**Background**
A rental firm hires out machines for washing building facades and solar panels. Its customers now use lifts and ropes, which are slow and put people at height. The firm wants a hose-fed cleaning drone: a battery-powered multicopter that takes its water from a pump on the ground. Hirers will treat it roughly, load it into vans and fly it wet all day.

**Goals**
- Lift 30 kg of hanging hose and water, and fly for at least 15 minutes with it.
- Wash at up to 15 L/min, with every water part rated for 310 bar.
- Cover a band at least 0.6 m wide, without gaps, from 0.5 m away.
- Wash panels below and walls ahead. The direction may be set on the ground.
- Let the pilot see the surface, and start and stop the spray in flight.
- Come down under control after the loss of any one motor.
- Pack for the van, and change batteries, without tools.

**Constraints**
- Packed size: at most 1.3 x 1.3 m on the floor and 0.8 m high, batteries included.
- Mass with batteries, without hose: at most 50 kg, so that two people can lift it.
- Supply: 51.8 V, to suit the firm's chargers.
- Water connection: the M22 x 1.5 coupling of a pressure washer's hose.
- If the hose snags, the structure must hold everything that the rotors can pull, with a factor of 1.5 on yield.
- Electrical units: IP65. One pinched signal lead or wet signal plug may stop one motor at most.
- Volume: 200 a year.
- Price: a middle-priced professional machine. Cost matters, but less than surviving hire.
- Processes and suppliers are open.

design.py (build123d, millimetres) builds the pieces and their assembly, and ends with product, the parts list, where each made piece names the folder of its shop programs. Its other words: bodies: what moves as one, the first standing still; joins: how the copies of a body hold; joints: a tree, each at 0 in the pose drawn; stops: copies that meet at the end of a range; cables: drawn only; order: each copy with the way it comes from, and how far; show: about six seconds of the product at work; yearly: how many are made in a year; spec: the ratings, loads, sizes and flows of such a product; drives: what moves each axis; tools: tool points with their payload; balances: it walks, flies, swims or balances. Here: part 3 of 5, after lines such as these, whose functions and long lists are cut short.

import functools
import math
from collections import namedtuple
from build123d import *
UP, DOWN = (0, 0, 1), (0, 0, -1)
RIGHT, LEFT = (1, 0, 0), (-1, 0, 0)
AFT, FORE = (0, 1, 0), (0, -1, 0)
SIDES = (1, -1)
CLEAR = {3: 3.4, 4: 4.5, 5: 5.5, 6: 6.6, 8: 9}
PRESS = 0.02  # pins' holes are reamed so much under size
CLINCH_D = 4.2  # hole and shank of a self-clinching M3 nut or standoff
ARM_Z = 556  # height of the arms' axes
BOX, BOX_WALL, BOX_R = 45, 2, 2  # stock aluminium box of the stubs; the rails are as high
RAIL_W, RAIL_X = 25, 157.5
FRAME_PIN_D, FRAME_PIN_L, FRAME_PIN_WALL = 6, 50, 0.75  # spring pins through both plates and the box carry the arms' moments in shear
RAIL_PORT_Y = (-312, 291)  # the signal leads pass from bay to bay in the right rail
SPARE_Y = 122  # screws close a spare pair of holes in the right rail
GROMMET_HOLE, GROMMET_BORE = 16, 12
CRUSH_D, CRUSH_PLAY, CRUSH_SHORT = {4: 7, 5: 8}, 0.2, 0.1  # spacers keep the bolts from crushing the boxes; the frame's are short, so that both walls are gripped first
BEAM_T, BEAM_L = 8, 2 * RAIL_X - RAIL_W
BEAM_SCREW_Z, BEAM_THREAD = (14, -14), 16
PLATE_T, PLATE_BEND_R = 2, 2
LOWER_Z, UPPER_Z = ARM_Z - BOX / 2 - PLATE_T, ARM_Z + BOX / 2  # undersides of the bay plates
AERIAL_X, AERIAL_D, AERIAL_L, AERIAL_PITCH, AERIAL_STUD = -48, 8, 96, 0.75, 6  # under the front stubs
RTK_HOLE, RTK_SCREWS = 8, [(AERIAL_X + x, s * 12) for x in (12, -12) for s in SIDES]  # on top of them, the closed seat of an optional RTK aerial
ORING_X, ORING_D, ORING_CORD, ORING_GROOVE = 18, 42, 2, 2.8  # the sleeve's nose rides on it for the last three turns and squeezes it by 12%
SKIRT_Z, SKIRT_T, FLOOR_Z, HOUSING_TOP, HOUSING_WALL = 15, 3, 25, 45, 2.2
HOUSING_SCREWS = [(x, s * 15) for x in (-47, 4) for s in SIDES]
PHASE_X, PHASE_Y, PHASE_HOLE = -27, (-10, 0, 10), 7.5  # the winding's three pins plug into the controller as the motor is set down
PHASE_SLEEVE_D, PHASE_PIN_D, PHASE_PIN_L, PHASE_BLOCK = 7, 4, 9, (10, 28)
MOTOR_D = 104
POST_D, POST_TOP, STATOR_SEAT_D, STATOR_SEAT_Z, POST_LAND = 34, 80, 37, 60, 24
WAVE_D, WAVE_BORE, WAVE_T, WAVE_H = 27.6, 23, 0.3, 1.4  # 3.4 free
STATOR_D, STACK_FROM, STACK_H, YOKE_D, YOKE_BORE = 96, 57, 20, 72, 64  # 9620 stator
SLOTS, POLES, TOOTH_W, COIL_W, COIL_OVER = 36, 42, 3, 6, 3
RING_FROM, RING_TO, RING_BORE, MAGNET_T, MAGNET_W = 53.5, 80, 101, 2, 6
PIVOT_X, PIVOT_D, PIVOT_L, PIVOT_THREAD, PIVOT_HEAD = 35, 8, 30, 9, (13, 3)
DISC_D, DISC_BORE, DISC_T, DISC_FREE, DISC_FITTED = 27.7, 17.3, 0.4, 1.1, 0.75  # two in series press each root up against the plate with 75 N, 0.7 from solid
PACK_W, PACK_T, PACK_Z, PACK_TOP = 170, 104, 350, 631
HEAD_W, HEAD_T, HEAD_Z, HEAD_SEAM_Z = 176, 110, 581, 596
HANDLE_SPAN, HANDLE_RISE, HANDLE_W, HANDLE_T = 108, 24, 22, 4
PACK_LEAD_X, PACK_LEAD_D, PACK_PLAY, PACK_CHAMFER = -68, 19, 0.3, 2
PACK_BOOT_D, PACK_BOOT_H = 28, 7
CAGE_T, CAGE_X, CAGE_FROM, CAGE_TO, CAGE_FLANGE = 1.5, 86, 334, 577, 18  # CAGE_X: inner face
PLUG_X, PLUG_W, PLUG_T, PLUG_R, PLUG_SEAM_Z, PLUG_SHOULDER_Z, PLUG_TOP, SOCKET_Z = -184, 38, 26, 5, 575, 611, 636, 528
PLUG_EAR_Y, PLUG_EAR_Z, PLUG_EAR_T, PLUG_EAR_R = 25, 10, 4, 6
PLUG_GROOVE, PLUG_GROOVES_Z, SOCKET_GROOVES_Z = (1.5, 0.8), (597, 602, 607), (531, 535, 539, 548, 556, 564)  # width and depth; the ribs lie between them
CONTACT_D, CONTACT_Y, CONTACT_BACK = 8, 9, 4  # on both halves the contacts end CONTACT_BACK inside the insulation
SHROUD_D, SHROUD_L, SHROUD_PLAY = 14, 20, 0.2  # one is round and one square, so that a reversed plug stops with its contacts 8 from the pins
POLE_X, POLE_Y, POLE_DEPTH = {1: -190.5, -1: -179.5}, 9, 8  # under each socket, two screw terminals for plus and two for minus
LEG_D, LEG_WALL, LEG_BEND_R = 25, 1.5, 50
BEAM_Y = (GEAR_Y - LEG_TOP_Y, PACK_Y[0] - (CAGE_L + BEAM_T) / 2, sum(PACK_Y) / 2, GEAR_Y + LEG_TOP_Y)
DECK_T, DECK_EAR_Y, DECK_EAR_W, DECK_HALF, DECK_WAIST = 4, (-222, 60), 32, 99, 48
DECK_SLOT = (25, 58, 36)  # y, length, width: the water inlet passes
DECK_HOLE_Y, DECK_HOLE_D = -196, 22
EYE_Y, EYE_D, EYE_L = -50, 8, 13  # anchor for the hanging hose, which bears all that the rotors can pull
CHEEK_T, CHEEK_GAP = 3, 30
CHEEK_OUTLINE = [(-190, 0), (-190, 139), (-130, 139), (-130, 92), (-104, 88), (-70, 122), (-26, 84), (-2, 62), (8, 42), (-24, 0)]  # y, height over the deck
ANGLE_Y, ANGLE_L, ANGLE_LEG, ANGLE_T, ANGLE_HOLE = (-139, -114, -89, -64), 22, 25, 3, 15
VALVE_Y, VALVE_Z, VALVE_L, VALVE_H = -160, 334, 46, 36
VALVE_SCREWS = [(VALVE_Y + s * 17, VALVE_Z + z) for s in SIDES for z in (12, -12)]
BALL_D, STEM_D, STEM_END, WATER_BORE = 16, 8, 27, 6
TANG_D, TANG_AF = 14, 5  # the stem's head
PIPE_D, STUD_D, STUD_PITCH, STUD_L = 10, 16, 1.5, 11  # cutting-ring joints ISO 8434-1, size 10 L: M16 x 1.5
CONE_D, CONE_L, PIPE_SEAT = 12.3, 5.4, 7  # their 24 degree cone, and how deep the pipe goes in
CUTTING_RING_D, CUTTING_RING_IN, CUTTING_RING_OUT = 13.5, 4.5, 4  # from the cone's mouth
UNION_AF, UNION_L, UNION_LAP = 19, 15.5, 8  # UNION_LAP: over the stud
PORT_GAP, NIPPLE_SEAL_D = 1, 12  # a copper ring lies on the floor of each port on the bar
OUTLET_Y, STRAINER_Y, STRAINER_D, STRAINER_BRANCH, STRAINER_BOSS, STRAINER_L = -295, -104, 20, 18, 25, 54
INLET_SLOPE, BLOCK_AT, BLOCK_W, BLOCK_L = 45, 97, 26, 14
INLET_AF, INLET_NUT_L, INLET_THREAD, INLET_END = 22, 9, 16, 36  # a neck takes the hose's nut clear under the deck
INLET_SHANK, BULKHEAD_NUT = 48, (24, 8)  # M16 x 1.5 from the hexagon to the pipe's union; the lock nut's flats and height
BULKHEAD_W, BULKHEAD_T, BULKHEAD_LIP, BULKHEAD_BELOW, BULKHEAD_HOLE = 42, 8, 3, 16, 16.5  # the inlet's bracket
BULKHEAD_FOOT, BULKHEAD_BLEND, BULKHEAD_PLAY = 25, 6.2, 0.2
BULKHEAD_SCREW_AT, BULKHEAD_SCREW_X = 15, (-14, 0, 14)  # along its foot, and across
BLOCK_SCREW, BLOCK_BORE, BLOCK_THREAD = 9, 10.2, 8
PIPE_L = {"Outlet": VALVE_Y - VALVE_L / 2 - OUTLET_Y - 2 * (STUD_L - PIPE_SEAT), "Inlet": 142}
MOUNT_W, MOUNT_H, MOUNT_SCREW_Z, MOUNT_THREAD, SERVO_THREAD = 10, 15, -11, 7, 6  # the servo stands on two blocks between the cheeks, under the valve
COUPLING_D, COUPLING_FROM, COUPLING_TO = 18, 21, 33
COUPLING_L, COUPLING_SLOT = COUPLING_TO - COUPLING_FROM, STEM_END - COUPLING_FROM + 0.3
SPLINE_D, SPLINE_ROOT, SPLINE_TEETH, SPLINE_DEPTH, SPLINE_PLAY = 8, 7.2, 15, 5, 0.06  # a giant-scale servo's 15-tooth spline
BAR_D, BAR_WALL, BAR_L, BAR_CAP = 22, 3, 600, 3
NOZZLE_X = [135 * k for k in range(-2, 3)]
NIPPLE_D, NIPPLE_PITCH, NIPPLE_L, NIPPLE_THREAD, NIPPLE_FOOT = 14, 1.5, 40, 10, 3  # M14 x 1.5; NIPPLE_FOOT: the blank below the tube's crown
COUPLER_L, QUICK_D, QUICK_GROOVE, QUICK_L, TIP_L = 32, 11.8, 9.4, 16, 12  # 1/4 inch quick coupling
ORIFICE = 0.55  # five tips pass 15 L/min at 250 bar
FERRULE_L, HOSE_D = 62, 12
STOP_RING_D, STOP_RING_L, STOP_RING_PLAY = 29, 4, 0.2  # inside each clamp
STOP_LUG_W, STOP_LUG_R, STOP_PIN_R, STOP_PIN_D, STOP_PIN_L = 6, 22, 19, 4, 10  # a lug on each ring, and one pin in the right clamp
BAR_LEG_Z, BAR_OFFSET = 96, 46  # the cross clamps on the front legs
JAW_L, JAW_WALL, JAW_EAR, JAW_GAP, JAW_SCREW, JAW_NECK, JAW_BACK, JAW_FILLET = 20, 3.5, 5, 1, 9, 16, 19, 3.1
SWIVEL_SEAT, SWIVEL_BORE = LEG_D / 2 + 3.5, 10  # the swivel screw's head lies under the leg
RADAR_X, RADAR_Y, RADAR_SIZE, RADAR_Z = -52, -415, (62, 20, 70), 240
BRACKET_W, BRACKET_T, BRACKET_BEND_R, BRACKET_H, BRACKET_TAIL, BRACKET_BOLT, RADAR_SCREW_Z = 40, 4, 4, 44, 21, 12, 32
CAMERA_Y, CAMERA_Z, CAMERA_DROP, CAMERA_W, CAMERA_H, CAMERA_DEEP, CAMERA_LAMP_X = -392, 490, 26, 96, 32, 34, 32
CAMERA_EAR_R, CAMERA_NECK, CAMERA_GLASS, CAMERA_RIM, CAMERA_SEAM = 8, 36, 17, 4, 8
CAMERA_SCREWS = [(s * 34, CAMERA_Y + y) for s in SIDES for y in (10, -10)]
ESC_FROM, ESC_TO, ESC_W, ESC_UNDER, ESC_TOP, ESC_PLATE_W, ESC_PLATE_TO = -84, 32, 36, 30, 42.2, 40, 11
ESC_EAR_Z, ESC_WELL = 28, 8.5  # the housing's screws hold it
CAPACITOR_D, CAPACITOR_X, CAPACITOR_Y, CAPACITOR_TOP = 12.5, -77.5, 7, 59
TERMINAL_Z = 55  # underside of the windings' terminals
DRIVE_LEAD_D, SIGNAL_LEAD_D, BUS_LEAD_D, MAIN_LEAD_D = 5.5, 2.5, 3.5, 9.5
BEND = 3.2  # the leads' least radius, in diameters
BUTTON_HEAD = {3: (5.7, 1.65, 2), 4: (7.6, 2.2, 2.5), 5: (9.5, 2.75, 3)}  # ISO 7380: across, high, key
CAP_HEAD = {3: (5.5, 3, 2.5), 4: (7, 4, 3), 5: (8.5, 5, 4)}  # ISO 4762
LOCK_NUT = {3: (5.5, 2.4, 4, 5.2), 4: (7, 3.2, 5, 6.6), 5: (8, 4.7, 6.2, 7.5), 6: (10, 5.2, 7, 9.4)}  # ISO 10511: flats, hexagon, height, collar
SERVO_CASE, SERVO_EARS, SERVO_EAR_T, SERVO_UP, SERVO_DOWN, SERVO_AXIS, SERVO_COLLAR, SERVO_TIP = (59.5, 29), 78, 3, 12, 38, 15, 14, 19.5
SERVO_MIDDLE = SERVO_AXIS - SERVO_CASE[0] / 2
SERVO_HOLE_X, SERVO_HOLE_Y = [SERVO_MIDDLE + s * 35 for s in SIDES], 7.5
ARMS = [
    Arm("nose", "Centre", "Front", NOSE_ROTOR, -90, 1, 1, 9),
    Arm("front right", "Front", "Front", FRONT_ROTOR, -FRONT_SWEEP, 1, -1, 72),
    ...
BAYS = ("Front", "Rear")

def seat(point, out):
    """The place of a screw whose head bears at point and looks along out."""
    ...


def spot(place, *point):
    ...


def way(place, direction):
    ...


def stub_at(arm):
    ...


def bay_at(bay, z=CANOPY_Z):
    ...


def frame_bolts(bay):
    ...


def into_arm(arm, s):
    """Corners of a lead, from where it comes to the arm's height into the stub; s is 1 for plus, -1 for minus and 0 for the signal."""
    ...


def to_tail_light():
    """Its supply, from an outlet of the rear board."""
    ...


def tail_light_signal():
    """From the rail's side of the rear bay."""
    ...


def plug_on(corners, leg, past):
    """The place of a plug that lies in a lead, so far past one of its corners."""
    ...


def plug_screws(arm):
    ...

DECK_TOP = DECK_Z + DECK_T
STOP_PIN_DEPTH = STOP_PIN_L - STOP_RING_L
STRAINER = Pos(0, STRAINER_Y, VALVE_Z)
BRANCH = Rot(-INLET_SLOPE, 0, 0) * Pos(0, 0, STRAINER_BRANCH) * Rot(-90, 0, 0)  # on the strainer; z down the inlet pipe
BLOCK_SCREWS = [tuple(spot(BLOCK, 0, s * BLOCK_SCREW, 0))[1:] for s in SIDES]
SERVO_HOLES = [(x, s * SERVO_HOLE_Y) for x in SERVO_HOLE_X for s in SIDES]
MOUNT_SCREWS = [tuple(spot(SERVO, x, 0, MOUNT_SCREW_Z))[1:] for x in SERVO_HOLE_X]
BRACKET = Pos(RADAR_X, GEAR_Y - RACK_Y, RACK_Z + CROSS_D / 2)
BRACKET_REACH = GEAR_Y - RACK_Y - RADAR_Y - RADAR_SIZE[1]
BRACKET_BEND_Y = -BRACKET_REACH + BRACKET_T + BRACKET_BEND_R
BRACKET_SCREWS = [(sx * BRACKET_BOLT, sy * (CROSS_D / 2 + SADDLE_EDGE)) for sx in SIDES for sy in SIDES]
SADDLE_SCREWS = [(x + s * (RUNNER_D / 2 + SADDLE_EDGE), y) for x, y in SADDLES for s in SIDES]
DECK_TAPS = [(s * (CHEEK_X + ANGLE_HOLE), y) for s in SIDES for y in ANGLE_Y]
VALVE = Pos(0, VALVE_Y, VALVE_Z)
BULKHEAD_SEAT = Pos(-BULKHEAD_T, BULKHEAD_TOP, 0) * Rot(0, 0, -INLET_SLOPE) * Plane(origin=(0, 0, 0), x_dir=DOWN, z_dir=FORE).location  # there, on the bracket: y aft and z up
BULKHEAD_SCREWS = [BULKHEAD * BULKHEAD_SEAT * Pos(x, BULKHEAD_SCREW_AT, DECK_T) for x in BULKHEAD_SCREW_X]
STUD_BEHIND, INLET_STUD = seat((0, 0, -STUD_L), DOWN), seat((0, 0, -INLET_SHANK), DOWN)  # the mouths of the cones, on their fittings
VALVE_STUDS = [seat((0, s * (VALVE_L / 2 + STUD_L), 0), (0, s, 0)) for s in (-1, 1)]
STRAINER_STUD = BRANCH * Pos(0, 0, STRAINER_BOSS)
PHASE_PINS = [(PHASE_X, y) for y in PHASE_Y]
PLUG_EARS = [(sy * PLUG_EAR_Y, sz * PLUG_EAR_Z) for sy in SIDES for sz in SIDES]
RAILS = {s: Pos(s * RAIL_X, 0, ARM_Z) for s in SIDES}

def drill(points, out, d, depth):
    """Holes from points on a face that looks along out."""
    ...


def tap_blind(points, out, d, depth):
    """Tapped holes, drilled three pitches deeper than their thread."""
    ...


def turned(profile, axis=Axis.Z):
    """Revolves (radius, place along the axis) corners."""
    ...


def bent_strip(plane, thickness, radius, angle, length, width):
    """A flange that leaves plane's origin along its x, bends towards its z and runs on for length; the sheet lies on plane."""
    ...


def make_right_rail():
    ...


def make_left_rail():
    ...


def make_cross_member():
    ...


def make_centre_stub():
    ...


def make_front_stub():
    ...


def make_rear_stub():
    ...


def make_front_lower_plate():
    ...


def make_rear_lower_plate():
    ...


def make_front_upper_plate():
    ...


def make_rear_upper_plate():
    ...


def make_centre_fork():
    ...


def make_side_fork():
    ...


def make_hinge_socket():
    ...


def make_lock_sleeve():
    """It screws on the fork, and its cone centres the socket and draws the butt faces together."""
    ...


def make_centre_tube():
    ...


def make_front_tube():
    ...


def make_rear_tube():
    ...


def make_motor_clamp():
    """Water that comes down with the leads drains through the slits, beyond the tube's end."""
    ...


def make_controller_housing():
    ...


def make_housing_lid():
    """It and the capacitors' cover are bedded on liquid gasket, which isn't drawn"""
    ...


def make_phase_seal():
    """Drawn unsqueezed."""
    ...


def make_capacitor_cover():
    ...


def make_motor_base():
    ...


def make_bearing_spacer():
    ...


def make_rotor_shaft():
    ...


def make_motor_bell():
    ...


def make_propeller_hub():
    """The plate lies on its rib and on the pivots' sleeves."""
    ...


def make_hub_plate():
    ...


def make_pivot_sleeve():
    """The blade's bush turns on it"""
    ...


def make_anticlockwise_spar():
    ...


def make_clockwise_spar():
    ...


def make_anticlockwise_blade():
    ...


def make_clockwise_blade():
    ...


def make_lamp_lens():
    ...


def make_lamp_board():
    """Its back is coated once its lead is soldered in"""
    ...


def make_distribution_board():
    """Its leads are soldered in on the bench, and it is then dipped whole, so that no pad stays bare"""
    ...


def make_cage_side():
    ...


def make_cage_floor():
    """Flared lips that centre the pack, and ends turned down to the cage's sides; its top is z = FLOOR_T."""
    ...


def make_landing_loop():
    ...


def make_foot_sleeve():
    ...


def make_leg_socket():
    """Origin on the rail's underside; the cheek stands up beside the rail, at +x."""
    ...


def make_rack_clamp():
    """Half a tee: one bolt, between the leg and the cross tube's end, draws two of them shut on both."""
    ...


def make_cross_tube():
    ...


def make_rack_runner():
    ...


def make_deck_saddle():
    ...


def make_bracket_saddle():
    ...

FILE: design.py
def make_valve_deck():
    (front, rear), ear = DECK_EAR_Y, DECK_EAR_W / 2
    half = [(DECK_HALF, front - ear), (DECK_HALF, front + ear), (DECK_WAIST, front + ear + 22), (DECK_WAIST, rear - ear - 22), (DECK_HALF, rear - ear), (DECK_HALF, rear + ear + 6)]
    with BuildPart() as part:
        with BuildSketch() as sketch:
            Polygon(*half, *[(-x, y) for x, y in reversed(half)], align=None)
            fillet([v for v in sketch.vertices() if abs(v.X) < DECK_HALF - 1], 25)
            fillet([v for v in sketch.vertices() if abs(v.X) > DECK_HALF - 1], 4)
            with Locations((0, DECK_SLOT[0])):
                RectangleRounded(DECK_SLOT[2], DECK_SLOT[1], 8, mode=Mode.SUBTRACT)
        extrude(amount=DECK_T, dir=UP)
        drill([(*p, DECK_T) for p in SADDLE_SCREWS], UP, CLEAR[4], DECK_T)
        drill([(*p, DECK_T) for p in DECK_TAPS], UP, 3, DECK_T)
        drill([(place.position.X, place.position.Y, DECK_T) for place in BULKHEAD_SCREWS], UP, CLEAR[5], DECK_T)
        drill([(0, EYE_Y, DECK_T)], UP, CLEAR[EYE_D], DECK_T)
        drill([(0, DECK_HOLE_Y, DECK_T)], UP, DECK_HOLE_D, DECK_T)
    return part.part


# ================================================================ valve unit
def cheek_taps():
    return [(y, ANGLE_HOLE, CHEEK_T) for y in ANGLE_Y], UP, 3, CHEEK_T


def make_valve_cheek():
    """x along the aircraft, y up from the deck."""
    with BuildPart() as part:
        with BuildSketch() as sketch:
            Polygon(*CHEEK_OUTLINE[::-1], align=None)
            fillet(sketch.vertices(), 4)
        extrude(amount=CHEEK_T, dir=UP)
        drill([(y, z - DECK_TOP, CHEEK_T) for y, z in VALVE_SCREWS], UP, CLEAR[4], CHEEK_T)
        drill([(y, z - DECK_TOP, CHEEK_T) for y, z in (*BLOCK_SCREWS, *MOUNT_SCREWS)], UP, CLEAR[3], CHEEK_T)
        drill(*cheek_taps())
    return part.part


def mount_taps():
    """For the servo's ears and the cheeks."""
    return [
        ([(0, s * SERVO_HOLE_Y, 0) for s in SIDES], UP, 3, SERVO_THREAD),
        *[([(0, s * CHEEK_GAP / 2, MOUNT_SCREW_Z)], (0, s, 0), 3, MOUNT_THREAD) for s in SIDES],
    ]


def make_servo_mount():
    """Origin under one of the servo's ears; both blocks slide out forward with the servo and the coupling."""
    with BuildPart() as part:
        Box(MOUNT_W, CHEEK_GAP, MOUNT_H, align=(Align.CENTER, Align.CENTER, Align.MAX))
        for holes in mount_taps():
            tap_blind(*holes)
    return part.part


def make_cheek_angle():
    with BuildPart() as part:
        with BuildSketch():
            Polygon((0, 0), (ANGLE_LEG, 0), (ANGLE_LEG, ANGLE_T), (ANGLE_T, ANGLE_T), (ANGLE_T, ANGLE_LEG), (0, ANGLE_LEG), align=None)
        extrude(amount=ANGLE_L / 2, both=True)
        drill([(ANGLE_HOLE, ANGLE_T, 0)], AFT, CLEAR[3], ANGLE_T)
        drill([(ANGLE_T, ANGLE_HOLE, 0)], RIGHT, CLEAR[3], ANGLE_T)
    return part.part


def make_pipe_block():
    """Steadies the inlet pipe between the cheeks"""
    with BuildPart() as part:
        Box(CHEEK_GAP, BLOCK_W, BLOCK_L)
        drill([(0, 0, BLOCK_L / 2)], UP, BLOCK_BORE, BLOCK_L)
        for s in SIDES:
            tap_blind([(s * CHEEK_GAP / 2, y * BLOCK_SCREW, 0) for y in SIDES], (s, 0, 0), 3, BLOCK_THREAD)
    return part.part


def inlet_bracket_section():
    top, heel, toe = (tuple(spot(BULKHEAD_SEAT, 0, y, z))[:2] for y, z in ((0, 0), (BULKHEAD_FOOT, 0), (BULKHEAD_FOOT, -BULKHEAD_T)))
    knee = (BULKHEAD_LIP, toe[1] + (toe[0] - BULKHEAD_LIP) * math.tan(math.radians(INLET_SLOPE)))
    with BuildSketch() as sketch:
        Polygon(top, heel, toe, knee, (BULKHEAD_LIP, BULKHEAD_BELOW), (-BULKHEAD_T, BULKHEAD_BELOW), align=None)
        fillet(sketch.vertices().sort_by_distance(knee)[0], BULKHEAD_BLEND)
    return sketch.sketch


def inlet_bracket_taps():
    return [spot(BULKHEAD_SEAT, x, BULKHEAD_SCREW_AT, 0) for x in BULKHEAD_SCREW_X], way(BULKHEAD_SEAT, UP), 5, BULKHEAD_T


def make_inlet_bracket():
    """x down the inlet from its hexagon's seat. Screwed under the deck, it takes the hose's pull, and its groove the hose nut's torque, off the pipe"""
    with BuildPart() as part:
        extrude(inlet_bracket_section(), amount=BULKHEAD_W / 2, both=True)
        Box(BULKHEAD_LIP, INLET_AF + BULKHEAD_PLAY, BULKHEAD_W, align=(Align.MIN, Align.CENTER, Align.CENTER), mode=Mode.SUBTRACT)
        drill([(0, 0, 0)], RIGHT, BULKHEAD_HOLE, BULKHEAD_T)
        drill(*inlet_bracket_taps())
    return part.part


def pipe(kind):
    """Stainless tube 10 x 2, cut square for its cutting rings."""
    r, length = PIPE_D / 2, PIPE_L[kind]
    with BuildPart() as part:
        turned([(WATER_BORE / 2, 0), (r, 0), (r, length), (WATER_BORE / 2, length)])
    return part.part


def make_outlet_pipe():
    return pipe("Outlet")


def make_inlet_pipe():
    return pipe("Inlet")


def spline_corners(play=0):
    """Tips and roots in turn, from a tip on the x axis."""
    radii = [(d + play) / 2 for d in (SPLINE_D, SPLINE_ROOT)] * SPLINE_TEETH
    return [(r * math.cos(math.pi * k / SPLINE_TEETH), r * math.sin(math.pi * k / SPLINE_TEETH)) for k, r in enumerate(radii)]


def make_valve_coupling():
    """Broached for the servo's spline, and slotted at z = 0 for the tang of the valve's stem"""
    with BuildPart() as part:
        with BuildSketch():
            Circle(COUPLING_D / 2)
            Polygon(*spline_corners(SPLINE_PLAY), align=None, mode=Mode.SUBTRACT)
        extrude(amount=COUPLING_L)
        Box(2 * COUPLING_D, TANG_AF + SPLINE_PLAY, COUPLING_SLOT, align=(Align.CENTER, Align.CENTER, Align.MIN), mode=Mode.SUBTRACT)
    return part.part


# ================================================================ spray bar
def make_spray_bar():
    r = BAR_D / 2
    with BuildPart() as part:
        turned([(r - BAR_WALL, -BAR_L / 2), (r, -BAR_L / 2), (r, BAR_L / 2), (r - BAR_WALL, BAR_L / 2)], Axis.X)
        drill([(x, 0, -r) for x in NOZZLE_X], DOWN, WATER_BORE, r - 4)
        drill([(0, r, 0)], AFT, WATER_BORE, r - 4)
    return part.part


def bar_plug_outside():
    spigot = BAR_D / 2 - BAR_WALL - 0.1
    return [(spigot - 0.5, -6), (spigot, -5.5), (spigot, 0), (BAR_D / 2, 0), (BAR_D / 2, BAR_CAP - 0.8), (BAR_D / 2 - 0.8, BAR_CAP)]


def make_bar_plug():
    with BuildPart() as part:
        turned([(0, -6), *bar_plug_outside(), (0, BAR_CAP)])
    return part.part


def make_stop_ring():
    """Welded to the bar on its inner side; its lug points along x."""
    with BuildPart() as part:
        with BuildSketch():
            Circle(STOP_RING_D / 2)
            RectangleRounded(STOP_LUG_R, STOP_LUG_W, 1, align=(Align.MIN, Align.CENTER))
            Circle(BAR_D / 2 + 0.15, mode=Mode.SUBTRACT)
        extrude(amount=STOP_RING_L)
    return part.part


def make_bar_nipple():
    """Its foot is coped to the tube, which lies along x; a rod through both bores centres it for welding."""
    r, bore = NIPPLE_D / 2, WATER_BORE / 2
    with BuildPart() as part:
        turned([(bore, -NIPPLE_FOOT), (r, -NIPPLE_FOOT), (r, NIPPLE_L - 1), (r - 1, NIPPLE_L), (bore, NIPPLE_L)])
        drill([(NIPPLE_D, 0, -BAR_D / 2)], RIGHT, BAR_D, 2 * NIPPLE_D)
    return part.part


def jaw_section(d, back=0):
    """Half a tube clamp on the +y side, with a flat-topped neck up to back."""
    with BuildSketch() as sketch:
        Circle(d / 2 + JAW_WALL)
        RectangleRounded(d + 2 * (JAW_SCREW + 5), 2 * (JAW_GAP / 2 + JAW_EAR + 1.5 * bool(back)), 1.5)
        if back:
            Rectangle(JAW_NECK, back, align=(Align.CENTER, Align.MIN))
        fillet([v for v in sketch.vertices() if v.Y > 1 and abs(math.hypot(v.X, v.Y) - d / 2 - JAW_WALL) < 0.01], JAW_FILLET)
        Circle(d / 2, mode=Mode.SUBTRACT)
        with Locations((0, JAW_GAP / 2)):
            Rectangle(4 * d, 2 * d, align=(Align.CENTER, Align.MAX), mode=Mode.SUBTRACT)
    return sketch.sketch


def jaw_screws(d):
    return [(s * (d / 2 + JAW_SCREW), JAW_GAP / 2, 0) for s in SIDES]


def jaw(d, back=0):
    with BuildPart() as part:
        extrude(jaw_section(d, back), amount=JAW_L / 2, both=True)
        drill(jaw_screws(d), FORE, 4 if back else CLEAR[4], JAW_EAR + 2)
    return part.part


def make_leg_cap():
    return jaw(LEG_D)


def make_bar_cap():
    return jaw(BAR_D)


def make_leg_jaw():
    with BuildPart() as part:
        add(jaw(LEG_D, JAW_BACK))
        drill([(0, 0, 0)], FORE, SWIVEL_BORE, SWIVEL_SEAT)
        drill([(0, JAW_BACK, 0)], AFT, CLEAR[5], JAW_BACK)
    return part.part


def make_bar_jaw():
    """Only the right one gets the stop pin"""
    with BuildPart() as part:
        add(jaw(BAR_D, BAR_OFFSET - JAW_BACK))
        drill([(0, BAR_OFFSET - JAW_BACK, 0)], AFT, 5, BAR_OFFSET - JAW_BACK)
        drill([(0, STOP_PIN_R, -JAW_L / 2)], DOWN, STOP_PIN_D - PRESS, STOP_PIN_DEPTH + 0.5)
    return part.part


def radar_bracket_face():
    with BuildSketch() as sketch:
        with Locations((0, BRACKET_TAIL)):
            Rectangle(BRACKET_W, BRACKET_TAIL - BRACKET_BEND_Y, align=(Align.CENTER, Align.MAX))
        fillet(sketch.vertices().group_by(Axis.Y)[-1], 5)
        with Locations(*BRACKET_SCREWS):
            Circle(CLEAR[4] / 2, mode=Mode.SUBTRACT)
    return sketch.sketch


def make_radar_bracket():
    with BuildPart() as part:
        extrude(radar_bracket_face(), amount=BRACKET_T)
        bent_strip(Plane(origin=(0, BRACKET_BEND_Y, 0), x_dir=FORE, z_dir=UP), BRACKET_T, BRACKET_BEND_R, 90, BRACKET_H - BRACKET_T - BRACKET_BEND_R, BRACKET_W)
        drill([(s * BRACKET_BOLT, -BRACKET_REACH, RADAR_SCREW_Z) for s in SIDES], FORE, CLEAR[4], BRACKET_T)
    return part.part


# ================================================================ standard parts
def key_socket(z, key, depth):
    with BuildSketch(Plane.XY.offset(z)) as sketch:
        RegularPolygon(key / 2, 6, major_radius=False)
    extrude(sketch.sketch, amount=-depth, mode=Mode.SUBTRACT)


def hexagon(z, flats, height):
    with BuildSketch(Plane.XY.offset(z)) as sketch:
        RegularPolygon(flats / 2, 6, major_radius=False)
    extrude(sketch.sketch, amount=height)


def shank(d, length):
    return [(0, -length), (0.38 * d, -length), (d / 2, 0.12 * d - length), (d / 2, 0)]


def make_button_screw(d, length):
    across, high, key = BUTTON_HEAD[d]
    with BuildPart() as part:
        turned([*shank(d, length), (across / 2, 0), (across / 2, 0.15 * high), (0.45 * across, 0.45 * high), (0.36 * across, 0.76 * high), (0.22 * across, high), (0, high)])
        key_socket(high, key, 0.55 * high)
    return part.part


def make_cap_screw(d, length):
    across, high, key = CAP_HEAD[d]
    with BuildPart() as part:
        turned([*shank(d, length), (across / 2, 0), (across / 2, 0.9 * high), (0.45 * across, high), (0, high)])
        key_socket(high, key, 0.55 * high)
    return part.part


def make_clinch_nut():
    with BuildPart() as part:
        turned([(1.5, -0.9), (CLINCH_D / 2, -0.9), (CLINCH_D / 2, 0), (3.15, 0), (3.15, 1.5), (1.5, 1.5)])
    return part.part


def make_plain_nut(d, flats, high):
    with BuildPart() as part:
        hexagon(0, flats, high)
        drill([(0, 0, high)], UP, d, high)
    return part.part


def make_lock_nut(d):
    flats, body, high, collar = LOCK_NUT[d]
    with BuildPart() as part:
        hexagon(0, flats, body)
        turned([(0, body), (collar / 2, body), (collar / 2, high - 0.5), (collar / 2 - 0.5, high), (0, high)])
        drill([(0, 0, high)], UP, d, high)
    return part.part


def make_ring(bore, outside, high, eased=None):
    """Washers, spacers and the rings of a bearing, whose edges of the diameter eased are chamfered."""
    with BuildPart() as part:
        turned([(bore / 2, 0), (outside / 2, 0), (outside / 2, high), (bore / 2, high)])
        if eased:
            chamfer([e for e in part.edges().filter_by(GeomType.CIRCLE) if abs(2 * e.radius - eased) < 0.01], 0.3)
    return part.part


def make_dowel(d, length):
    with BuildPart() as part:
        turned([(0, 0), (0.4 * d, 0), (d / 2, 0.1 * d), (d / 2, length - 0.1 * d), (0.4 * d, length), (0, length)])
    return part.part


def make_spring_pin():
    r = FRAME_PIN_D / 2
    with BuildPart() as part:
        turned([(r - FRAME_PIN_WALL, 0), (r - 0.3, 0), (r, 1), (r, FRAME_PIN_L - 1), (r - 0.3, FRAME_PIN_L), (r - FRAME_PIN_WALL, FRAME_PIN_L)])
        Box(FRAME_PIN_D, 0.8, FRAME_PIN_L, align=(Align.MIN, Align.CENTER, Align.MIN), mode=Mode.SUBTRACT)
    return part.part


def make_wave_washer():
    """Three waves, drawn at its working height."""
    rise, turns = (WAVE_H - WAVE_T) / 2, [math.radians(a) for a in range(0, 360, 10)]
    rims = [Edge.make_spline([(d / 2 * math.cos(a), d / 2 * math.sin(a), rise * (1 + math.cos(3 * a))) for a in turns], periodic=True) for d in (WAVE_BORE, WAVE_D)]
    with BuildPart() as part:
        extrude(Face.make_surface_from_curves(*rims), amount=WAVE_T, dir=UP)
    return part.part


def make_o_ring():
    with BuildPart() as part:
        Torus((ORING_D + ORING_CORD) / 2, ORING_CORD / 2)
    return part.part


def make_grommet(hole, bore):
    """For a 2 mm panel, whose outer face is z = 0."""
    rim = hole / 2 + 1.5
    with BuildPart() as part:
        turned([(bore / 2, 2), (rim, 2), (rim, 0), (hole / 2, 0), (hole / 2, -2), (rim, -2), (rim, -4), (bore / 2, -4)])
        fillet([e for e in part.edges().filter_by(GeomType.CIRCLE) if abs(e.radius - rim) < 0.01], 0.6)
    return part.part


def make_blanking_plug():
    r = RTK_HOLE / 2
    with BuildPart() as part:
        turned([(0, 1.5), (r + 1, 1.5), (r + 1.5, 1), (r + 1.5, 0), (r, 0), (r, -BOX_WALL), (r + 0.6, -BOX_WALL), (r - 0.5, -5), (r - 1.5, -5), (r - 1.5, 0), (0, 0)])
    return part.part


def make_blade_pivot():
    """Origin at the shoulder's end, which stays 0.7 short of the nut, so that the nut clamps the stack."""
    r, (across, high) = PIVOT_D / 2 - 0.015, PIVOT_HEAD
    with BuildPart() as part:
        turned([*shank(6, PIVOT_THREAD), (r, 0), (r, PIVOT_L), (across / 2, PIVOT_L), (across / 2, PIVOT_L + high - 0.5), (across / 2 - 0.5, PIVOT_L + high), (0, PIVOT_L + high)])
        key_socket(PIVOT_L + high, 4, 2.5)
    return part.part


def make_disc_spring():
    """Drawn unloaded."""
    with BuildPart() as part:
        turned([(DISC_D / 2, 0), (DISC_D / 2, DISC_T), (DISC_BORE / 2, DISC_FREE), (DISC_BORE / 2, DISC_FREE - DISC_T)])
    return part.part


def make_thumb_screw():
    with BuildPart() as part:
        turned([*shank(5, 10), (5, 0), (5, 7.5), (10, 7.5), (10, 11), (9.5, 11.5), (0, 11.5)])
    return part.part


def make_eye_bolt():
    with BuildPart() as part:
        turned([*shank(EYE_D, EYE_L), (10, 0), (10, 2), (7, 6), (0, 6)])
        with Locations((0, 0, 18)):
            Torus(14, 4, rotation=(90, 0, 0))
    return part.part


def cone_stud(mouth):
    """The stud of a cutting-ring joint, behind its cone's mouth."""
    with BuildPart(mode=Mode.PRIVATE) as stud:
        turned([
            (WATER_BORE / 2, -STUD_L), (STUD_D / 2, -STUD_L), (STUD_D / 2, -1), (STUD_D / 2 - 1, 0), (CONE_D / 2, 0),
            (PIPE_D / 2, -CONE_L), (PIPE_D / 2, -PIPE_SEAT), (WATER_BORE / 2, -PIPE_SEAT),
        ])
    return mouth * stud.part


def in_cone(depth):
    return (CONE_D + (PIPE_D - CONE_D) * depth / CONE_L) / 2, -depth


def make_cutting_ring():
    """Origin at the cone's mouth, as it lies once it has bitten into the pipe."""
    r, collar = PIPE_D / 2, CUTTING_RING_D / 2
    with BuildPart() as part:
        turned([(r, -CUTTING_RING_IN), in_cone(CUTTING_RING_IN), in_cone(-1), (collar, 1), (collar, CUTTING_RING_OUT), (r, CUTTING_RING_OUT)])
    return part.part


def make_union_nut():
    """Origin at the cone's mouth."""
    with BuildPart() as part:
        hexagon(-UNION_LAP, UNION_AF, UNION_L)
        drill([(0, 0, -UNION_LAP)], DOWN, STUD_D, UNION_LAP + 1.5)
        drill([(0, 0, -UNION_LAP)], DOWN, CUTTING_RING_D + 0.5, UNION_LAP + CUTTING_RING_OUT)
        drill([(0, 0, -UNION_LAP)], DOWN, PIPE_D + 0.2, UNION_L)
    return part.part


# ================================================================ bought units
def make_stator():
    """Laminations on their carrier"""
    top = STACK_FROM + STACK_H
    with BuildPart() as part:
        turned([
            (POST_D / 2 + 0.02, STATOR_SEAT_Z), (POST_D / 2 + 3, STATOR_SEAT_Z), (POST_D / 2 + 3, top - 4), (YOKE_BORE / 2, top - 4), (YOKE_BORE / 2, STACK_FROM),
            (YOKE_D / 2, STACK_FROM), (YOKE_D / 2, top), (POST_D / 2 + 0.02, top),
        ])
        with BuildSketch(Plane.XY.offset(STACK_FROM)):
            with PolarLocations(STATOR_D / 2 - 0.05, SLOTS):
                Rectangle((STATOR_D - YOKE_D) / 2 + 1, TOOTH_W, align=(Align.MAX, Align.CENTER))
        extrude(amount=STACK_H)
    return part.part


def make_winding():
    """36 coils, their connecting ring and the sleeved pins of the three phases; the resin that pots them up to the pins isn't drawn"""
    with BuildPart() as part:
        with BuildSketch(Plane.XY.offset(STACK_FROM - COIL_OVER)):
            with PolarLocations(YOKE_D / 2 + 0.2, SLOTS):
                Rectangle((STATOR_D - YOKE_D) / 2 - 2, COIL_W, align=(Align.MIN, Align.CENTER))
        extrude(amount=STACK_H + 2 * COIL_OVER)
        with BuildSketch(Plane.XY.offset(STACK_FROM)):
            with PolarLocations(YOKE_D / 2, SLOTS):
                Rectangle(STATOR_D, TOOTH_W, align=(Align.MIN, Align.CENTER))
        extrude(amount=STACK_H, mode=Mode.SUBTRACT)
        with BuildSketch(Plane.XY.offset(TERMINAL_Z)):
            Circle(YOKE_D / 2 + 2)
            Circle(YOKE_BORE / 2, mode=Mode.SUBTRACT)
            with Locations((PHASE_X, 0)):
                Rectangle(*PHASE_BLOCK)
        extrude(amount=STACK_FROM - TERMINAL_Z)
        for d, end in ((PHASE_SLEEVE_D, ESC_TOP + 0.3), (PHASE_PIN_D, ESC_TOP - PHASE_PIN_L)):
            with BuildSketch(Plane.XY.offset(TERMINAL_Z)):
                with Locations(*PHASE_PINS):
                    Circle(d / 2)
            extrude(amount=end - TERMINAL_Z)
    return part.part


def make_magnet_ring():
    with BuildPart() as part:
        turned([(RING_BORE / 2, RING_FROM), (MOTOR_D / 2, RING_FROM), (MOTOR_D / 2, RING_TO), (RING_BORE / 2, RING_TO)])
        with BuildSketch(Plane.XY.offset(STACK_FROM)):
            with PolarLocations(RING_BORE / 2 - MAGNET_T, POLES):
                Rectangle(MAGNET_T + 0.3, MAGNET_W, align=(Align.MIN, Align.CENTER))
        extrude(amount=STACK_H)
    return part.part


def make_speed_controller():
    """A potted board on its heat spreader, with two bus capacitors and sockets for the phases"""
    with BuildPart() as part:
        with Locations((ESC_FROM, 0, FLOOR_Z)):
            Box(ESC_PLATE_TO - ESC_FROM, ESC_PLATE_W, ESC_UNDER - FLOOR_Z, align=(Align.MIN, Align.CENTER, Align.MIN))
        with BuildSketch(Plane.XY.offset(ESC_UNDER)):
            with Locations(((ESC_FROM + ESC_TO) / 2, 0)):
                RectangleRounded(ESC_TO - ESC_FROM, ESC_W, 3)
        extrude(amount=ESC_TOP - ESC_UNDER)
        with BuildSketch(Plane.XY.offset(ESC_TOP)):
            with Locations(*[(CAPACITOR_X, s * CAPACITOR_Y) for s in SIDES]):
                Circle(CAPACITOR_D / 2)
        extrude(amount=CAPACITOR_TOP - ESC_TOP)
        drill([(*p, ESC_TOP) for p in HOUSING_SCREWS], UP, ESC_WELL, ESC_TOP - ESC_EAR_Z)
        drill([(*p, ESC_EAR_Z) for p in HOUSING_SCREWS], UP, CLEAR[4], ESC_EAR_Z - FLOOR_Z)
        drill([(*p, ESC_TOP) for p in PHASE_PINS], UP, PHASE_PIN_D, PHASE_PIN_L + 1)
    return part.part


def make_battery():
    with BuildPart() as part:
        with BuildSketch(Plane.XY.offset(PACK_Z)):
            RectangleRounded(PACK_W, PACK_T, 6)
        extrude(amount=HEAD_Z - PACK_Z)
        chamfer(part.edges().group_by(Axis.Z)[0], PACK_CHAMFER)
        with BuildSketch(Plane.XY.offset(HEAD_Z)):
            RectangleRounded(HEAD_W, HEAD_T, 7)
        extrude(amount=PACK_TOP - HEAD_Z)
        chamfer(part.edges().group_by(Axis.Z)[-1], 2.5)
        with BuildSketch(Plane.XY.offset(HEAD_SEAM_Z)):  # the lid's seam
            Rectangle(HEAD_W + 2, HEAD_T + 2)
            RectangleRounded(HEAD_W - 2, HEAD_T - 2, 6, mode=Mode.SUBTRACT)
        extrude(amount=1.2, mode=Mode.SUBTRACT)
        with Locations((0, 0, HEAD_SEAM_Z + 6)):  # wells of the lid's screws
            with Locations(*[(x, s * HEAD_T / 2) for x in (-66, 0, 66) for s in SIDES], *[(s * HEAD_W / 2, y) for y in (-36, 36) for s in SIDES]):
                Cylinder(4, PACK_TOP - HEAD_SEAM_Z, align=(Align.CENTER, Align.CENTER, Align.MIN), mode=Mode.SUBTRACT)
        with Locations(*[(x, s * HEAD_T / 2, (HEAD_SEAM_Z + PACK_TOP) / 2) for x in (-33, 33) for s in SIDES]):  # sunk panels between the lid's ribs
            Box(48, 2, PACK_TOP - HEAD_SEAM_Z - 14, mode=Mode.SUBTRACT)
        with BuildSketch(Plane.XY.offset(PACK_TOP)):
            with Locations(*[(0, s * (HANDLE_W / 2 + 19)) for s in SIDES]):
                RectangleRounded(HANDLE_SPAN, 24, 4)
        extrude(amount=-1.5, mode=Mode.SUBTRACT)
        with Locations((PACK_LEAD_X, 0, PACK_TOP)):  # the lead's boot
            Cone(PACK_BOOT_D / 2, PACK_LEAD_D / 2 + 1.5, PACK_BOOT_H, align=(Align.CENTER, Align.CENTER, Align.MIN))
        drill([(PACK_LEAD_X, 0, PACK_TOP + PACK_BOOT_H)], UP, PACK_LEAD_D + 0.5, PACK_BOOT_H)
        with Locations((0, 0, ARM_Z)):
            Cylinder(7, 2 * (CAGE_X - PACK_PLAY), rotation=(0, 90, 0))
        for s in SIDES:
            drill([(s * CAGE_X, 0, ARM_Z)], (s, 0, 0), 5, 12)
        with BuildSketch(Plane.XZ):  # the carrying strap
            with BuildLine():
                for rise, inset in ((HANDLE_RISE, 0), (HANDLE_RISE - HANDLE_T, 9)):
                    ThreePointArc((inset - HANDLE_SPAN / 2, PACK_TOP), (0, PACK_TOP + rise), (HANDLE_SPAN / 2 - inset, PACK_TOP))
                for s in SIDES:
                    Line((s * HANDLE_SPAN / 2, PACK_TOP), (s * (HANDLE_SPAN / 2 - 9), PACK_TOP))
            make_face()
        extrude(amount=HANDLE_W / 2, both=True)
    return part.part


def shrouds(play=0):
    """Round for minus and square for plus."""
    with BuildSketch() as sketch:
        with Locations((0, CONTACT_Y)):
            Circle(SHROUD_D / 2 + play)
        with Locations((0, -CONTACT_Y)):
            RectangleRounded(SHROUD_D + 2 * play, SHROUD_D + 2 * play, 2 + play)
    return sketch.sketch


def connector_body(start, end, grooves):
    width, depth = PLUG_GROOVE
    with BuildPart(mode=Mode.PRIVATE) as body:
        with BuildSketch(Plane.XY.offset(start)):
            RectangleRounded(PLUG_T, PLUG_W, PLUG_R)
        extrude(amount=end - start)
        with BuildSketch(*[Plane.XY.offset(z) for z in grooves]):
            Rectangle(PLUG_T, PLUG_W)
            RectangleRounded(PLUG_T - 2 * depth, PLUG_W - 2 * depth, PLUG_R - depth, mode=Mode.SUBTRACT)
        extrude(amount=width, dir=UP, mode=Mode.SUBTRACT)
    return body.part

def make_battery_socket():
    """Origin on the rail's outer face. Its pins stand in wells and have insulated tips, as the other pack makes them live."""
    x, floor = PLUG_X + RAIL_X + RAIL_W / 2, PLUG_SEAM_Z - SHROUD_L - 0.5
    with BuildPart() as part:
        add(Pos(x, 0, 0) * connector_body(SOCKET_Z, PLUG_SEAM_Z, SOCKET_GROOVES_Z))
        with BuildSketch(Plane.YZ):
            with Locations((0, ARM_Z)):
                RectangleRounded(2 * (PLUG_EAR_Y + PLUG_EAR_R), 2 * (PLUG_EAR_Z + PLUG_EAR_R), PLUG_EAR_R)
        extrude(amount=-PLUG_EAR_T)
        extrude(Pos(x, 0, floor) * shrouds(SHROUD_PLAY), amount=PLUG_SEAM_Z - floor, dir=UP, mode=Mode.SUBTRACT)
        with BuildSketch(Plane.XY.offset(floor)):
            with Locations(*[(x, s * CONTACT_Y) for s in SIDES]):
                Circle(CONTACT_D / 2)
        extrude(amount=PLUG_SEAM_Z - CONTACT_BACK - floor)
        chamfer(part.edges(Select.LAST).group_by(Axis.Z)[-1], 1)
        drill([(pole + RAIL_X + RAIL_W / 2, s * POLE_Y, SOCKET_Z) for pole in POLE_X.values() for s in SIDES], DOWN, MAIN_LEAD_D + 0.3, POLE_DEPTH)
        drill([(-PLUG_EAR_T, y, ARM_Z + z) for y, z in PLUG_EARS], LEFT, CLEAR[4], PLUG_EAR_T)
    return part.part


def make_battery_plug():
    """The pack's half: its contacts are female, each at the back of a shroud."""
    mouths = [(0, s * CONTACT_Y, PLUG_SEAM_Z - SHROUD_L) for s in SIDES]
    with BuildPart() as part:
        add(connector_body(PLUG_SEAM_Z, PLUG_SHOULDER_Z, PLUG_GROOVES_Z))
        with BuildSketch(Plane.XY.offset(PLUG_SHOULDER_Z)):
            RectangleRounded(PLUG_T - 2, PLUG_W - 2, PLUG_R)
        with BuildSketch(Plane.XY.offset(PLUG_TOP - 4)):
            RectangleRounded(PACK_LEAD_D + 2, PACK_LEAD_D + 2, PACK_LEAD_D / 2)
        loft()
        extrude(Plane.XY.offset(PLUG_SEAM_Z) * shrouds(), amount=SHROUD_L, dir=DOWN)
        chamfer(part.edges().group_by(Axis.Z)[0], 0.8)
        drill(mouths, DOWN, CONTACT_D + 2 * SHROUD_PLAY, CONTACT_BACK)
        drill(mouths, DOWN, CONTACT_D, SHROUD_L)
    return part.part


def make_aerial():
    """The rod and the bulkhead socket that it screws on, as one"""
    r = AERIAL_D / 2
    with BuildPart() as part:
        turned([*shank(6, AERIAL_STUD), (r + 1, 0), (r + 1, 16), (r, 18), (r - 0.6, AERIAL_L - 2), (r - 2, AERIAL_L), (0, AERIAL_L)])
    return part.part


def make_valve_body():
    with BuildPart() as part:
        Box(CHEEK_GAP, VALVE_L, VALVE_H)
        Sphere(BALL_D / 2 + 0.04, mode=Mode.SUBTRACT)
        drill([(0, 0, -VALVE_H / 2)], DOWN, STEM_D + 0.08, VALVE_H / 2)
        drill([(0, VALVE_L / 2, 0)], AFT, WATER_BORE, VALVE_L)
        for s, mouth in zip(SIDES, VALVE_STUDS):
            add(cone_stud(mouth))
            drill([(s * CHEEK_GAP / 2, y - VALVE_Y, z - VALVE_Z) for y, z in VALVE_SCREWS], (s, 0, 0), 4, 8)
    return part.part


def make_valve_ball():
    """Drawn shut."""
    with BuildPart() as part:
        Sphere(BALL_D / 2)
        Cylinder(STEM_D / 2, STEM_END, align=(Align.CENTER, Align.CENTER, Align.MAX))
        with BuildSketch(Plane.XY.offset(-STEM_END)):
            Circle(TANG_D / 2)
        extrude(amount=STEM_END - VALVE_H / 2 - 0.5)
        drill([(BALL_D / 2, 0, 0)], RIGHT, WATER_BORE, BALL_D)
        with Locations(*[(s * (TANG_AF + TANG_D) / 2, 0, -COUPLING_FROM + 0.2) for s in SIDES]):
            Box(TANG_D, TANG_D, STEM_END, align=(Align.CENTER, Align.CENTER, Align.MAX), mode=Mode.SUBTRACT)
    return part.part


def make_strainer():
    """Its sealing cone is drawn into the valve's stud by a swivel nut, so that it can be turned to any angle first."""
    barrel, r = BRANCH * Rot(90, 0, 0) * Pos(0, 0, -STRAINER_BRANCH), STRAINER_D / 2
    mouth, bore, collar = STRAINER.inverse() * VALVE * VALVE_STUDS[1], WATER_BORE / 2, CUTTING_RING_D / 2
    reach = -mouth.position.Y
    with BuildPart(mode=Mode.PRIVATE) as spigot:
        turned([(bore, -CUTTING_RING_IN), in_cone(CUTTING_RING_IN), in_cone(-1), (collar, 1), (collar, CUTTING_RING_OUT), (PIPE_D / 2, CUTTING_RING_OUT), (PIPE_D / 2, reach), (bore, reach)])
    with BuildPart() as part:
        with Locations(barrel * Pos(0, 0, -r)):
            Cylinder(r, STRAINER_L, align=(Align.CENTER, Align.CENTER, Align.MIN))
        with Locations(BRANCH):
            Cylinder(STUD_D / 2 - 1, STRAINER_BOSS - STUD_L, align=(Align.CENTER, Align.CENTER, Align.MIN))
        add([mouth * spigot.part, cone_stud(STRAINER_STUD)])
        with Locations(barrel * Pos(0, 0, -4)):
            Cylinder(r - 4, STRAINER_L - 14, align=(Align.CENTER, Align.CENTER, Align.MIN), mode=Mode.SUBTRACT)
        drill([mouth.position], FORE, WATER_BORE, reach)
        drill([STRAINER_STUD.position], way(STRAINER_STUD, UP), WATER_BORE, STRAINER_BOSS)
    return part.part


def make_water_inlet():
    """The M22 x 1.5 nipple of a pressure washer's hose, on a bulkhead shank; origin under its hexagon."""
    r, start, shank_from = STUD_D / 2, INLET_END - INLET_THREAD, STUD_L - INLET_SHANK
    with BuildPart() as part:
        hexagon(0, INLET_AF, INLET_NUT_L)
        turned([(0, shank_from), (r, shank_from), (r, start - 3), (11, start), (11, INLET_END - 1), (10, INLET_END), (0, INLET_END)])
        drill([(0, 0, INLET_END)], UP, 14, 10)
        drill([(0, 0, INLET_END)], UP, WATER_BORE, INLET_END - shank_from)
        add(cone_stud(INLET_STUD))
    return part.part


def quick_coupler():
    with BuildPart() as part:
        hexagon(0, 18, 10)
        turned([(0, 10), (8.5, 10), (8.5, 13), (10.5, 13), (10.5, 19), (9.7, 20), (9.7, 24), (10.5, 25), (10.5, COUPLER_L - 1), (9.5, COUPLER_L), (0, COUPLER_L)])
        drill([(0, 0, COUPLER_L)], UP, QUICK_D, QUICK_L)
        drill([(0, 0, COUPLER_L)], UP, WATER_BORE, COUPLER_L)
        turned([(QUICK_GROOVE / 2, COUPLER_L - 8), (QUICK_D / 2, COUPLER_L - 8), (QUICK_D / 2, COUPLER_L - 5), (QUICK_GROOVE / 2, COUPLER_L - 5)])  # the locking balls
    return part.part


def make_nozzle_coupler():
    with BuildPart() as part:
        add(quick_coupler())
        drill([(0, 0, 0)], DOWN, NIPPLE_D, NIPPLE_THREAD + PORT_GAP)
    return part.part


def make_outlet_coupler():
    with BuildPart() as part:
        add([quick_coupler(), cone_stud(STUD_BEHIND)])
    return part.part


def quick_plug():
    return [(WATER_BORE / 2, -QUICK_L), (QUICK_D / 2, -QUICK_L), (QUICK_D / 2, -8), (QUICK_GROOVE / 2, -8), (QUICK_GROOVE / 2, -5), (QUICK_D / 2, -5), (QUICK_D / 2, 0)]


def make_nozzle_tip():
    with BuildPart() as part:
        turned([*quick_plug(), (8.5, 0), (11, 3), (11, TIP_L - 3), (9.5, TIP_L), (6, TIP_L), (6, 6), (ORIFICE / 2, 6), (ORIFICE / 2, 5), (WATER_BORE / 2, 2)])
        with Locations((0, 0, TIP_L)):  # the fan's slot
            Box(24, 4, 8, mode=Mode.SUBTRACT)
    return part.part


def ferrule(start, end):
    return [(5, start), (5, end - 30), (8.5, end - 30), (8.5, end - 18), (8, end - 17), (8.5, end - 16), (8.5, end), (WATER_BORE / 2, end)]


def make_hose_plug():
    with BuildPart() as part:
        turned([*quick_plug(), *ferrule(0, FERRULE_L)])
        hexagon(6, 15, 12)
        drill([(0, 0, FERRULE_L)], UP, WATER_BORE, FERRULE_L)
    return part.part


def make_hose_nut():
    with BuildPart() as part:
        turned([(WATER_BORE / 2, 18), *ferrule(18, FERRULE_L)])
        hexagon(0, 19, 18)
        drill([(0, 0, 0)], DOWN, NIPPLE_D, NIPPLE_THREAD + PORT_GAP)
        drill([(0, 0, FERRULE_L)], UP, WATER_BORE, FERRULE_L)
    return part.part


def make_servo_case():
    with BuildPart() as part:
        with BuildSketch(Plane.XY.offset(-SERVO_DOWN)):
            with Locations((SERVO_MIDDLE, 0)):
                RectangleRounded(*SERVO_CASE, 1)
        extrude(amount=SERVO_DOWN + SERVO_UP)
        with BuildSketch():
            with Locations((SERVO_MIDDLE, 0)):
                RectangleRounded(SERVO_EARS, SERVO_CASE[1], 1.6)
            with Locations(*SERVO_HOLES):
                Circle(2, mode=Mode.SUBTRACT)
        extrude(amount=SERVO_EAR_T)
        with BuildSketch(Plane.XY.offset(SERVO_UP)):
            Circle(10)
            with Locations((-12, 0)):
                Circle(7)
        extrude(amount=SERVO_COLLAR - SERVO_UP)
        drill([(0, 0, SERVO_COLLAR)], UP, SPLINE_D + 0.4, 2)
    return part.part


def make_servo_output():
    with BuildPart() as part:
        turned([(0, SERVO_COLLAR - 2), (SPLINE_D / 2, SERVO_COLLAR - 2), (SPLINE_D / 2, SERVO_COLLAR), (0, SERVO_COLLAR)])
        with BuildSketch(Plane.XY.offset(SERVO_COLLAR)):
            Polygon(*spline_corners(), align=None)
            Circle(1.5, mode=Mode.SUBTRACT)
        extrude(amount=SERVO_TIP - SERVO_COLLAR)
    return part.part


def make_radar():
    """Origin in the middle of its back; it looks along -y."""
    w, t, h = RADAR_SIZE
    with BuildPart() as part:
        with BuildSketch(Plane.XZ):
            RectangleRounded(w, h, 4)
        extrude(amount=t)
        chamfer(part.edges().group_by(Axis.Y)[0], 2)
        with BuildSketch(Plane.XZ):
            with GridLocations(w, h - 8, 2, 2):
                Circle(4)
        extrude(amount=t - 8)
        drill([(s * BRACKET_BOLT, 0, BRACKET.position.Z + RADAR_SCREW_Z - RADAR_Z) for s in SIDES], AFT, 4, 8)
    return part.part


def make_camera_mount():
    """Origin on the tilt axis; the servo lies in the box above the fork."""
    top = LOWER_Z - CAMERA_Z
    with BuildPart() as part:
        with BuildSketch(Plane.XY.offset(top)):
            RectangleRounded(80, 30, 4)
        extrude(amount=-3)
        with BuildSketch(Plane.XY.offset(top)):
            RectangleRounded(54, 30, 4)
        extrude(amount=CAMERA_DEEP / 2 + 2 - top)
        with BuildSketch(Plane.YZ):
            Circle(CAMERA_EAR_R)
            Rectangle(2 * CAMERA_EAR_R, top - 3, align=(Align.CENTER, Align.MIN))
        extrude(amount=26, both=True)
        with Locations((0, 0, CAMERA_DEEP / 2 + 2)):
            Box(CAMERA_NECK + 0.4, CAMERA_DEEP, top, align=(Align.CENTER, Align.CENTER, Align.MAX), mode=Mode.SUBTRACT)
        with Locations((0, 0, top)):  # it bridges the frame's nuts and bolts
            Box(40, CAMERA_DEEP, 25, mode=Mode.SUBTRACT)
        drill([(26, 0, 0)], RIGHT, 6.1, 52)
        drill([(x, y - CAMERA_Y, top - 3) for x, y in CAMERA_SCREWS], DOWN, CLEAR[3], 3)
    return part.part


def make_camera_head():
    with BuildPart() as part:
        with BuildSketch(Plane.XZ):
            with Locations((0, -CAMERA_DROP)):
                SlotOverall(CAMERA_W, CAMERA_H)
        extrude(amount=CAMERA_DEEP / 2, both=True)
        fillet(part.edges().group_by(Axis.Y)[0], 2.5)
        with BuildSketch(Plane.XZ.offset(CAMERA_DEEP / 2)):  # the face lies behind a rim
            with Locations((0, -CAMERA_DROP)):
                SlotOverall(CAMERA_W - 2 * CAMERA_RIM, CAMERA_H - 2 * CAMERA_RIM)
        extrude(amount=-1, mode=Mode.SUBTRACT)
        with BuildSketch(Plane.XZ.offset(CAMERA_DEEP / 2 - CAMERA_SEAM)):  # the bezel's seam
            with Locations((0, -CAMERA_DROP)):
                SlotOverall(CAMERA_W + 2, CAMERA_H + 2)
                SlotOverall(CAMERA_W - 1.2, CAMERA_H - 1.2, mode=Mode.SUBTRACT)
        extrude(amount=0.8, mode=Mode.SUBTRACT)
        with BuildSketch(Plane.YZ):
            Circle(CAMERA_EAR_R + 3)
            Rectangle(2 * CAMERA_EAR_R + 6, CAMERA_DROP, align=(Align.CENTER, Align.MAX))
        extrude(amount=CAMERA_NECK / 2, both=True)
        Cylinder(3, 52, rotation=(0, 90, 0))
        drill([(x, -CAMERA_DEEP / 2, -CAMERA_DROP) for x in (-CAMERA_LAMP_X, 0, CAMERA_LAMP_X)], FORE, CAMERA_GLASS, 4)
    return part.part


def make_camera_glass():
    with BuildPart() as part:
        turned([(0, 0), (CAMERA_GLASS / 2, 0), (CAMERA_GLASS / 2, 2), (CAMERA_GLASS / 4, 3.2), (0, 3.5)])
    return part.part


def make_module(size):
    """A cased electronic unit"""
    with BuildPart() as part:
        with BuildSketch():
            RectangleRounded(*size[:2], 3) if len(size) == 3 else Circle(size[0] / 2)
        extrude(amount=size[-1])
        fillet(part.edges().group_by(Axis.Z)[-1], 2)
    return part.part


# ================================================================ assembly
def across(place, x_places, y, z=0):
    """Screws from both sides, their heads at y."""
    return [place * seat((x, s * y, z), (0, s, 0)) for s in SIDES for x in x_places]


def plug_top_seats(arm):
    rise = BOX / 2 + PLATE_T * (arm.kind != "Front")
    return [seat(p + Vector(0, 0, s * rise), (0, 0, s)) for s in SIDES for p in plug_screws(arm)]


def of_kind(kind):
    return [a for a in ARMS if a.kind == kind]


def signal_plugs():
    """The drives', in the arms' order by bay, and the tail light's two."""
    leads = [*[(into_arm(a, 0), 1) for bay in BAYS for a in ARMS if a.bay == bay], (to_tail_light(), 1), (tail_light_signal(), 0)]
    return [plug_on(corners, leg, BEND * BUS_LEAD_D) for corners, leg in leads]


if __name__ == "__main__":
    button, cap, nut = (functools.cache(make) for make in (make_button_screw, make_cap_screw, make_lock_nut))
    ring, dowel, grommet, clinch_nut = functools.cache(make_ring), functools.cache(make_dowel), functools.cache(make_grommet), make_clinch_nut()
    cross_member, centre_stub, front_stub, rear_stub = make_cross_member(), make_centre_stub(), make_front_stub(), make_rear_stub()
    centre_fork, side_fork, socket, sleeve, o_ring = make_centre_fork(), make_side_fork(), make_hinge_socket(), make_lock_sleeve(), make_o_ring()
    centre_tube, front_tube, rear_tube = make_centre_tube(), make_front_tube(), make_rear_tube()
    clamp, housing, lid, cover, controller = make_motor_clamp(), make_controller_housing(), make_housing_lid(), make_capacitor_cover(), make_speed_controller()
    base, stator, winding, magnet_ring, bell = make_motor_base(), make_stator(), make_winding(), make_magnet_ring(), make_motor_bell()
    shaft, spacer, hub, hub_plate, pivot, disc = make_rotor_shaft(), make_bearing_spacer(), make_propeller_hub(), make_hub_plate(), make_blade_pivot(), make_disc_spring()
    anticlockwise_spar, clockwise_spar, pivot_sleeve = make_anticlockwise_spar(), make_clockwise_spar(), make_pivot_sleeve()
    anticlockwise_blade, clockwise_blade, lens, lamp_board = make_anticlockwise_blade(), make_clockwise_blade(), make_lamp_lens(), make_lamp_board()
    cage_side, cage_floor, battery, thumb_screw = make_cage_side(), make_cage_floor(), make_battery(), make_thumb_screw()
    battery_socket, battery_plug, aerial, aerial_nut, power_board = make_battery_socket(), make_battery_plug(), make_aerial(), make_plain_nut(6, 10, 3), make_distribution_board()
    loop, foot, leg_socket, rack_clamp, runner = make_landing_loop(), make_foot_sleeve(), make_leg_socket(), make_rack_clamp(), make_rack_runner()
    cross_tube, deck_saddle, bracket_saddle, cheek, blanking_plug = make_cross_tube(), make_deck_saddle(), make_bracket_saddle(), make_valve_cheek(), make_blanking_plug()
    angle, bar_plug, nipple, coupler, tip, glass = make_cheek_angle(), make_bar_plug(), make_bar_nipple(), make_nozzle_coupler(), make_nozzle_tip(), make_camera_glass()
    leg_jaw, leg_cap, bar_jaw, bar_cap, stop_ring = make_leg_jaw(), make_leg_cap(), make_bar_jaw(), make_bar_cap(), make_stop_ring()
    spring_pin, wave_washer, phase_seal, servo_mount, cutting_ring, union_nut = make_spring_pin(), make_wave_washer(), make_phase_seal(), make_servo_mount(), make_cutting_ring(), make_union_nut()
    here, half_turn = Location(), Rot(0, 0, 180)

    assembly = Compound(children=[
        RAILS[1] * make_right_rail(),  # Right rail-1
        RAILS[-1] * make_left_rail(),  # Left rail-1
        *[Plane(origin=(0, y + BEAM_T / 2, ARM_Z), x_dir=RIGHT, z_dir=FORE).location * cross_member for y in BEAM_Y],  # Cross member
        *[RAILS[s] * seat((s * RAIL_W / 2, y, z), (-s, 0, 0)) * ring(4.3, CRUSH_D[4], RAIL_W - BOX_WALL) for s in SIDES for y in BEAM_Y for z in BEAM_SCREW_Z],  # Rail spacer
        *[RAILS[s] * seat((s * RAIL_W / 2, y, z), (s, 0, 0)) * button(4, 35) for s in SIDES for y in BEAM_Y[1:3] for z in BEAM_SCREW_Z],  # Rail screw
        *[RAILS[1] * seat((RAIL_W / 2, SPARE_Y, z), RIGHT) * button(3, 5) for z in BEAM_SCREW_Z],  # Spare hole screw
        *[RAILS[1] * seat((-RAIL_W / 2, y, 0), LEFT) * grommet(GROMMET_HOLE, GROMMET_BORE) for y in RAIL_PORT_Y],  # Rail grommet
        *[stub_at(a) * centre_stub for a in of_kind("Centre")],  # Centre stub
        *[stub_at(a) * front_stub for a in of_kind("Front")],  # Front stub
        *[stub_at(a) * rear_stub for a in of_kind("Rear")],  # Rear stub
        bay_at("Front", LOWER_Z) * make_front_lower_plate(),  # Front lower plate-1
        bay_at("Rear", LOWER_Z) * make_rear_lower_plate(),  # Rear lower plate-1
        bay_at("Front", UPPER_Z) * make_front_upper_plate(),  # Front upper plate-1
        bay_at("Rear", UPPER_Z) * make_rear_upper_plate(),  # Rear upper plate-1
        *[Pos(p.X, p.Y, LOWER_Z + PLATE_T + BOX_WALL) * ring(5.3, CRUSH_D[5], BOX - BOX_WALL - CRUSH_SHORT) for bay in BAYS for p in frame_bolts(bay)],  # Frame spacer
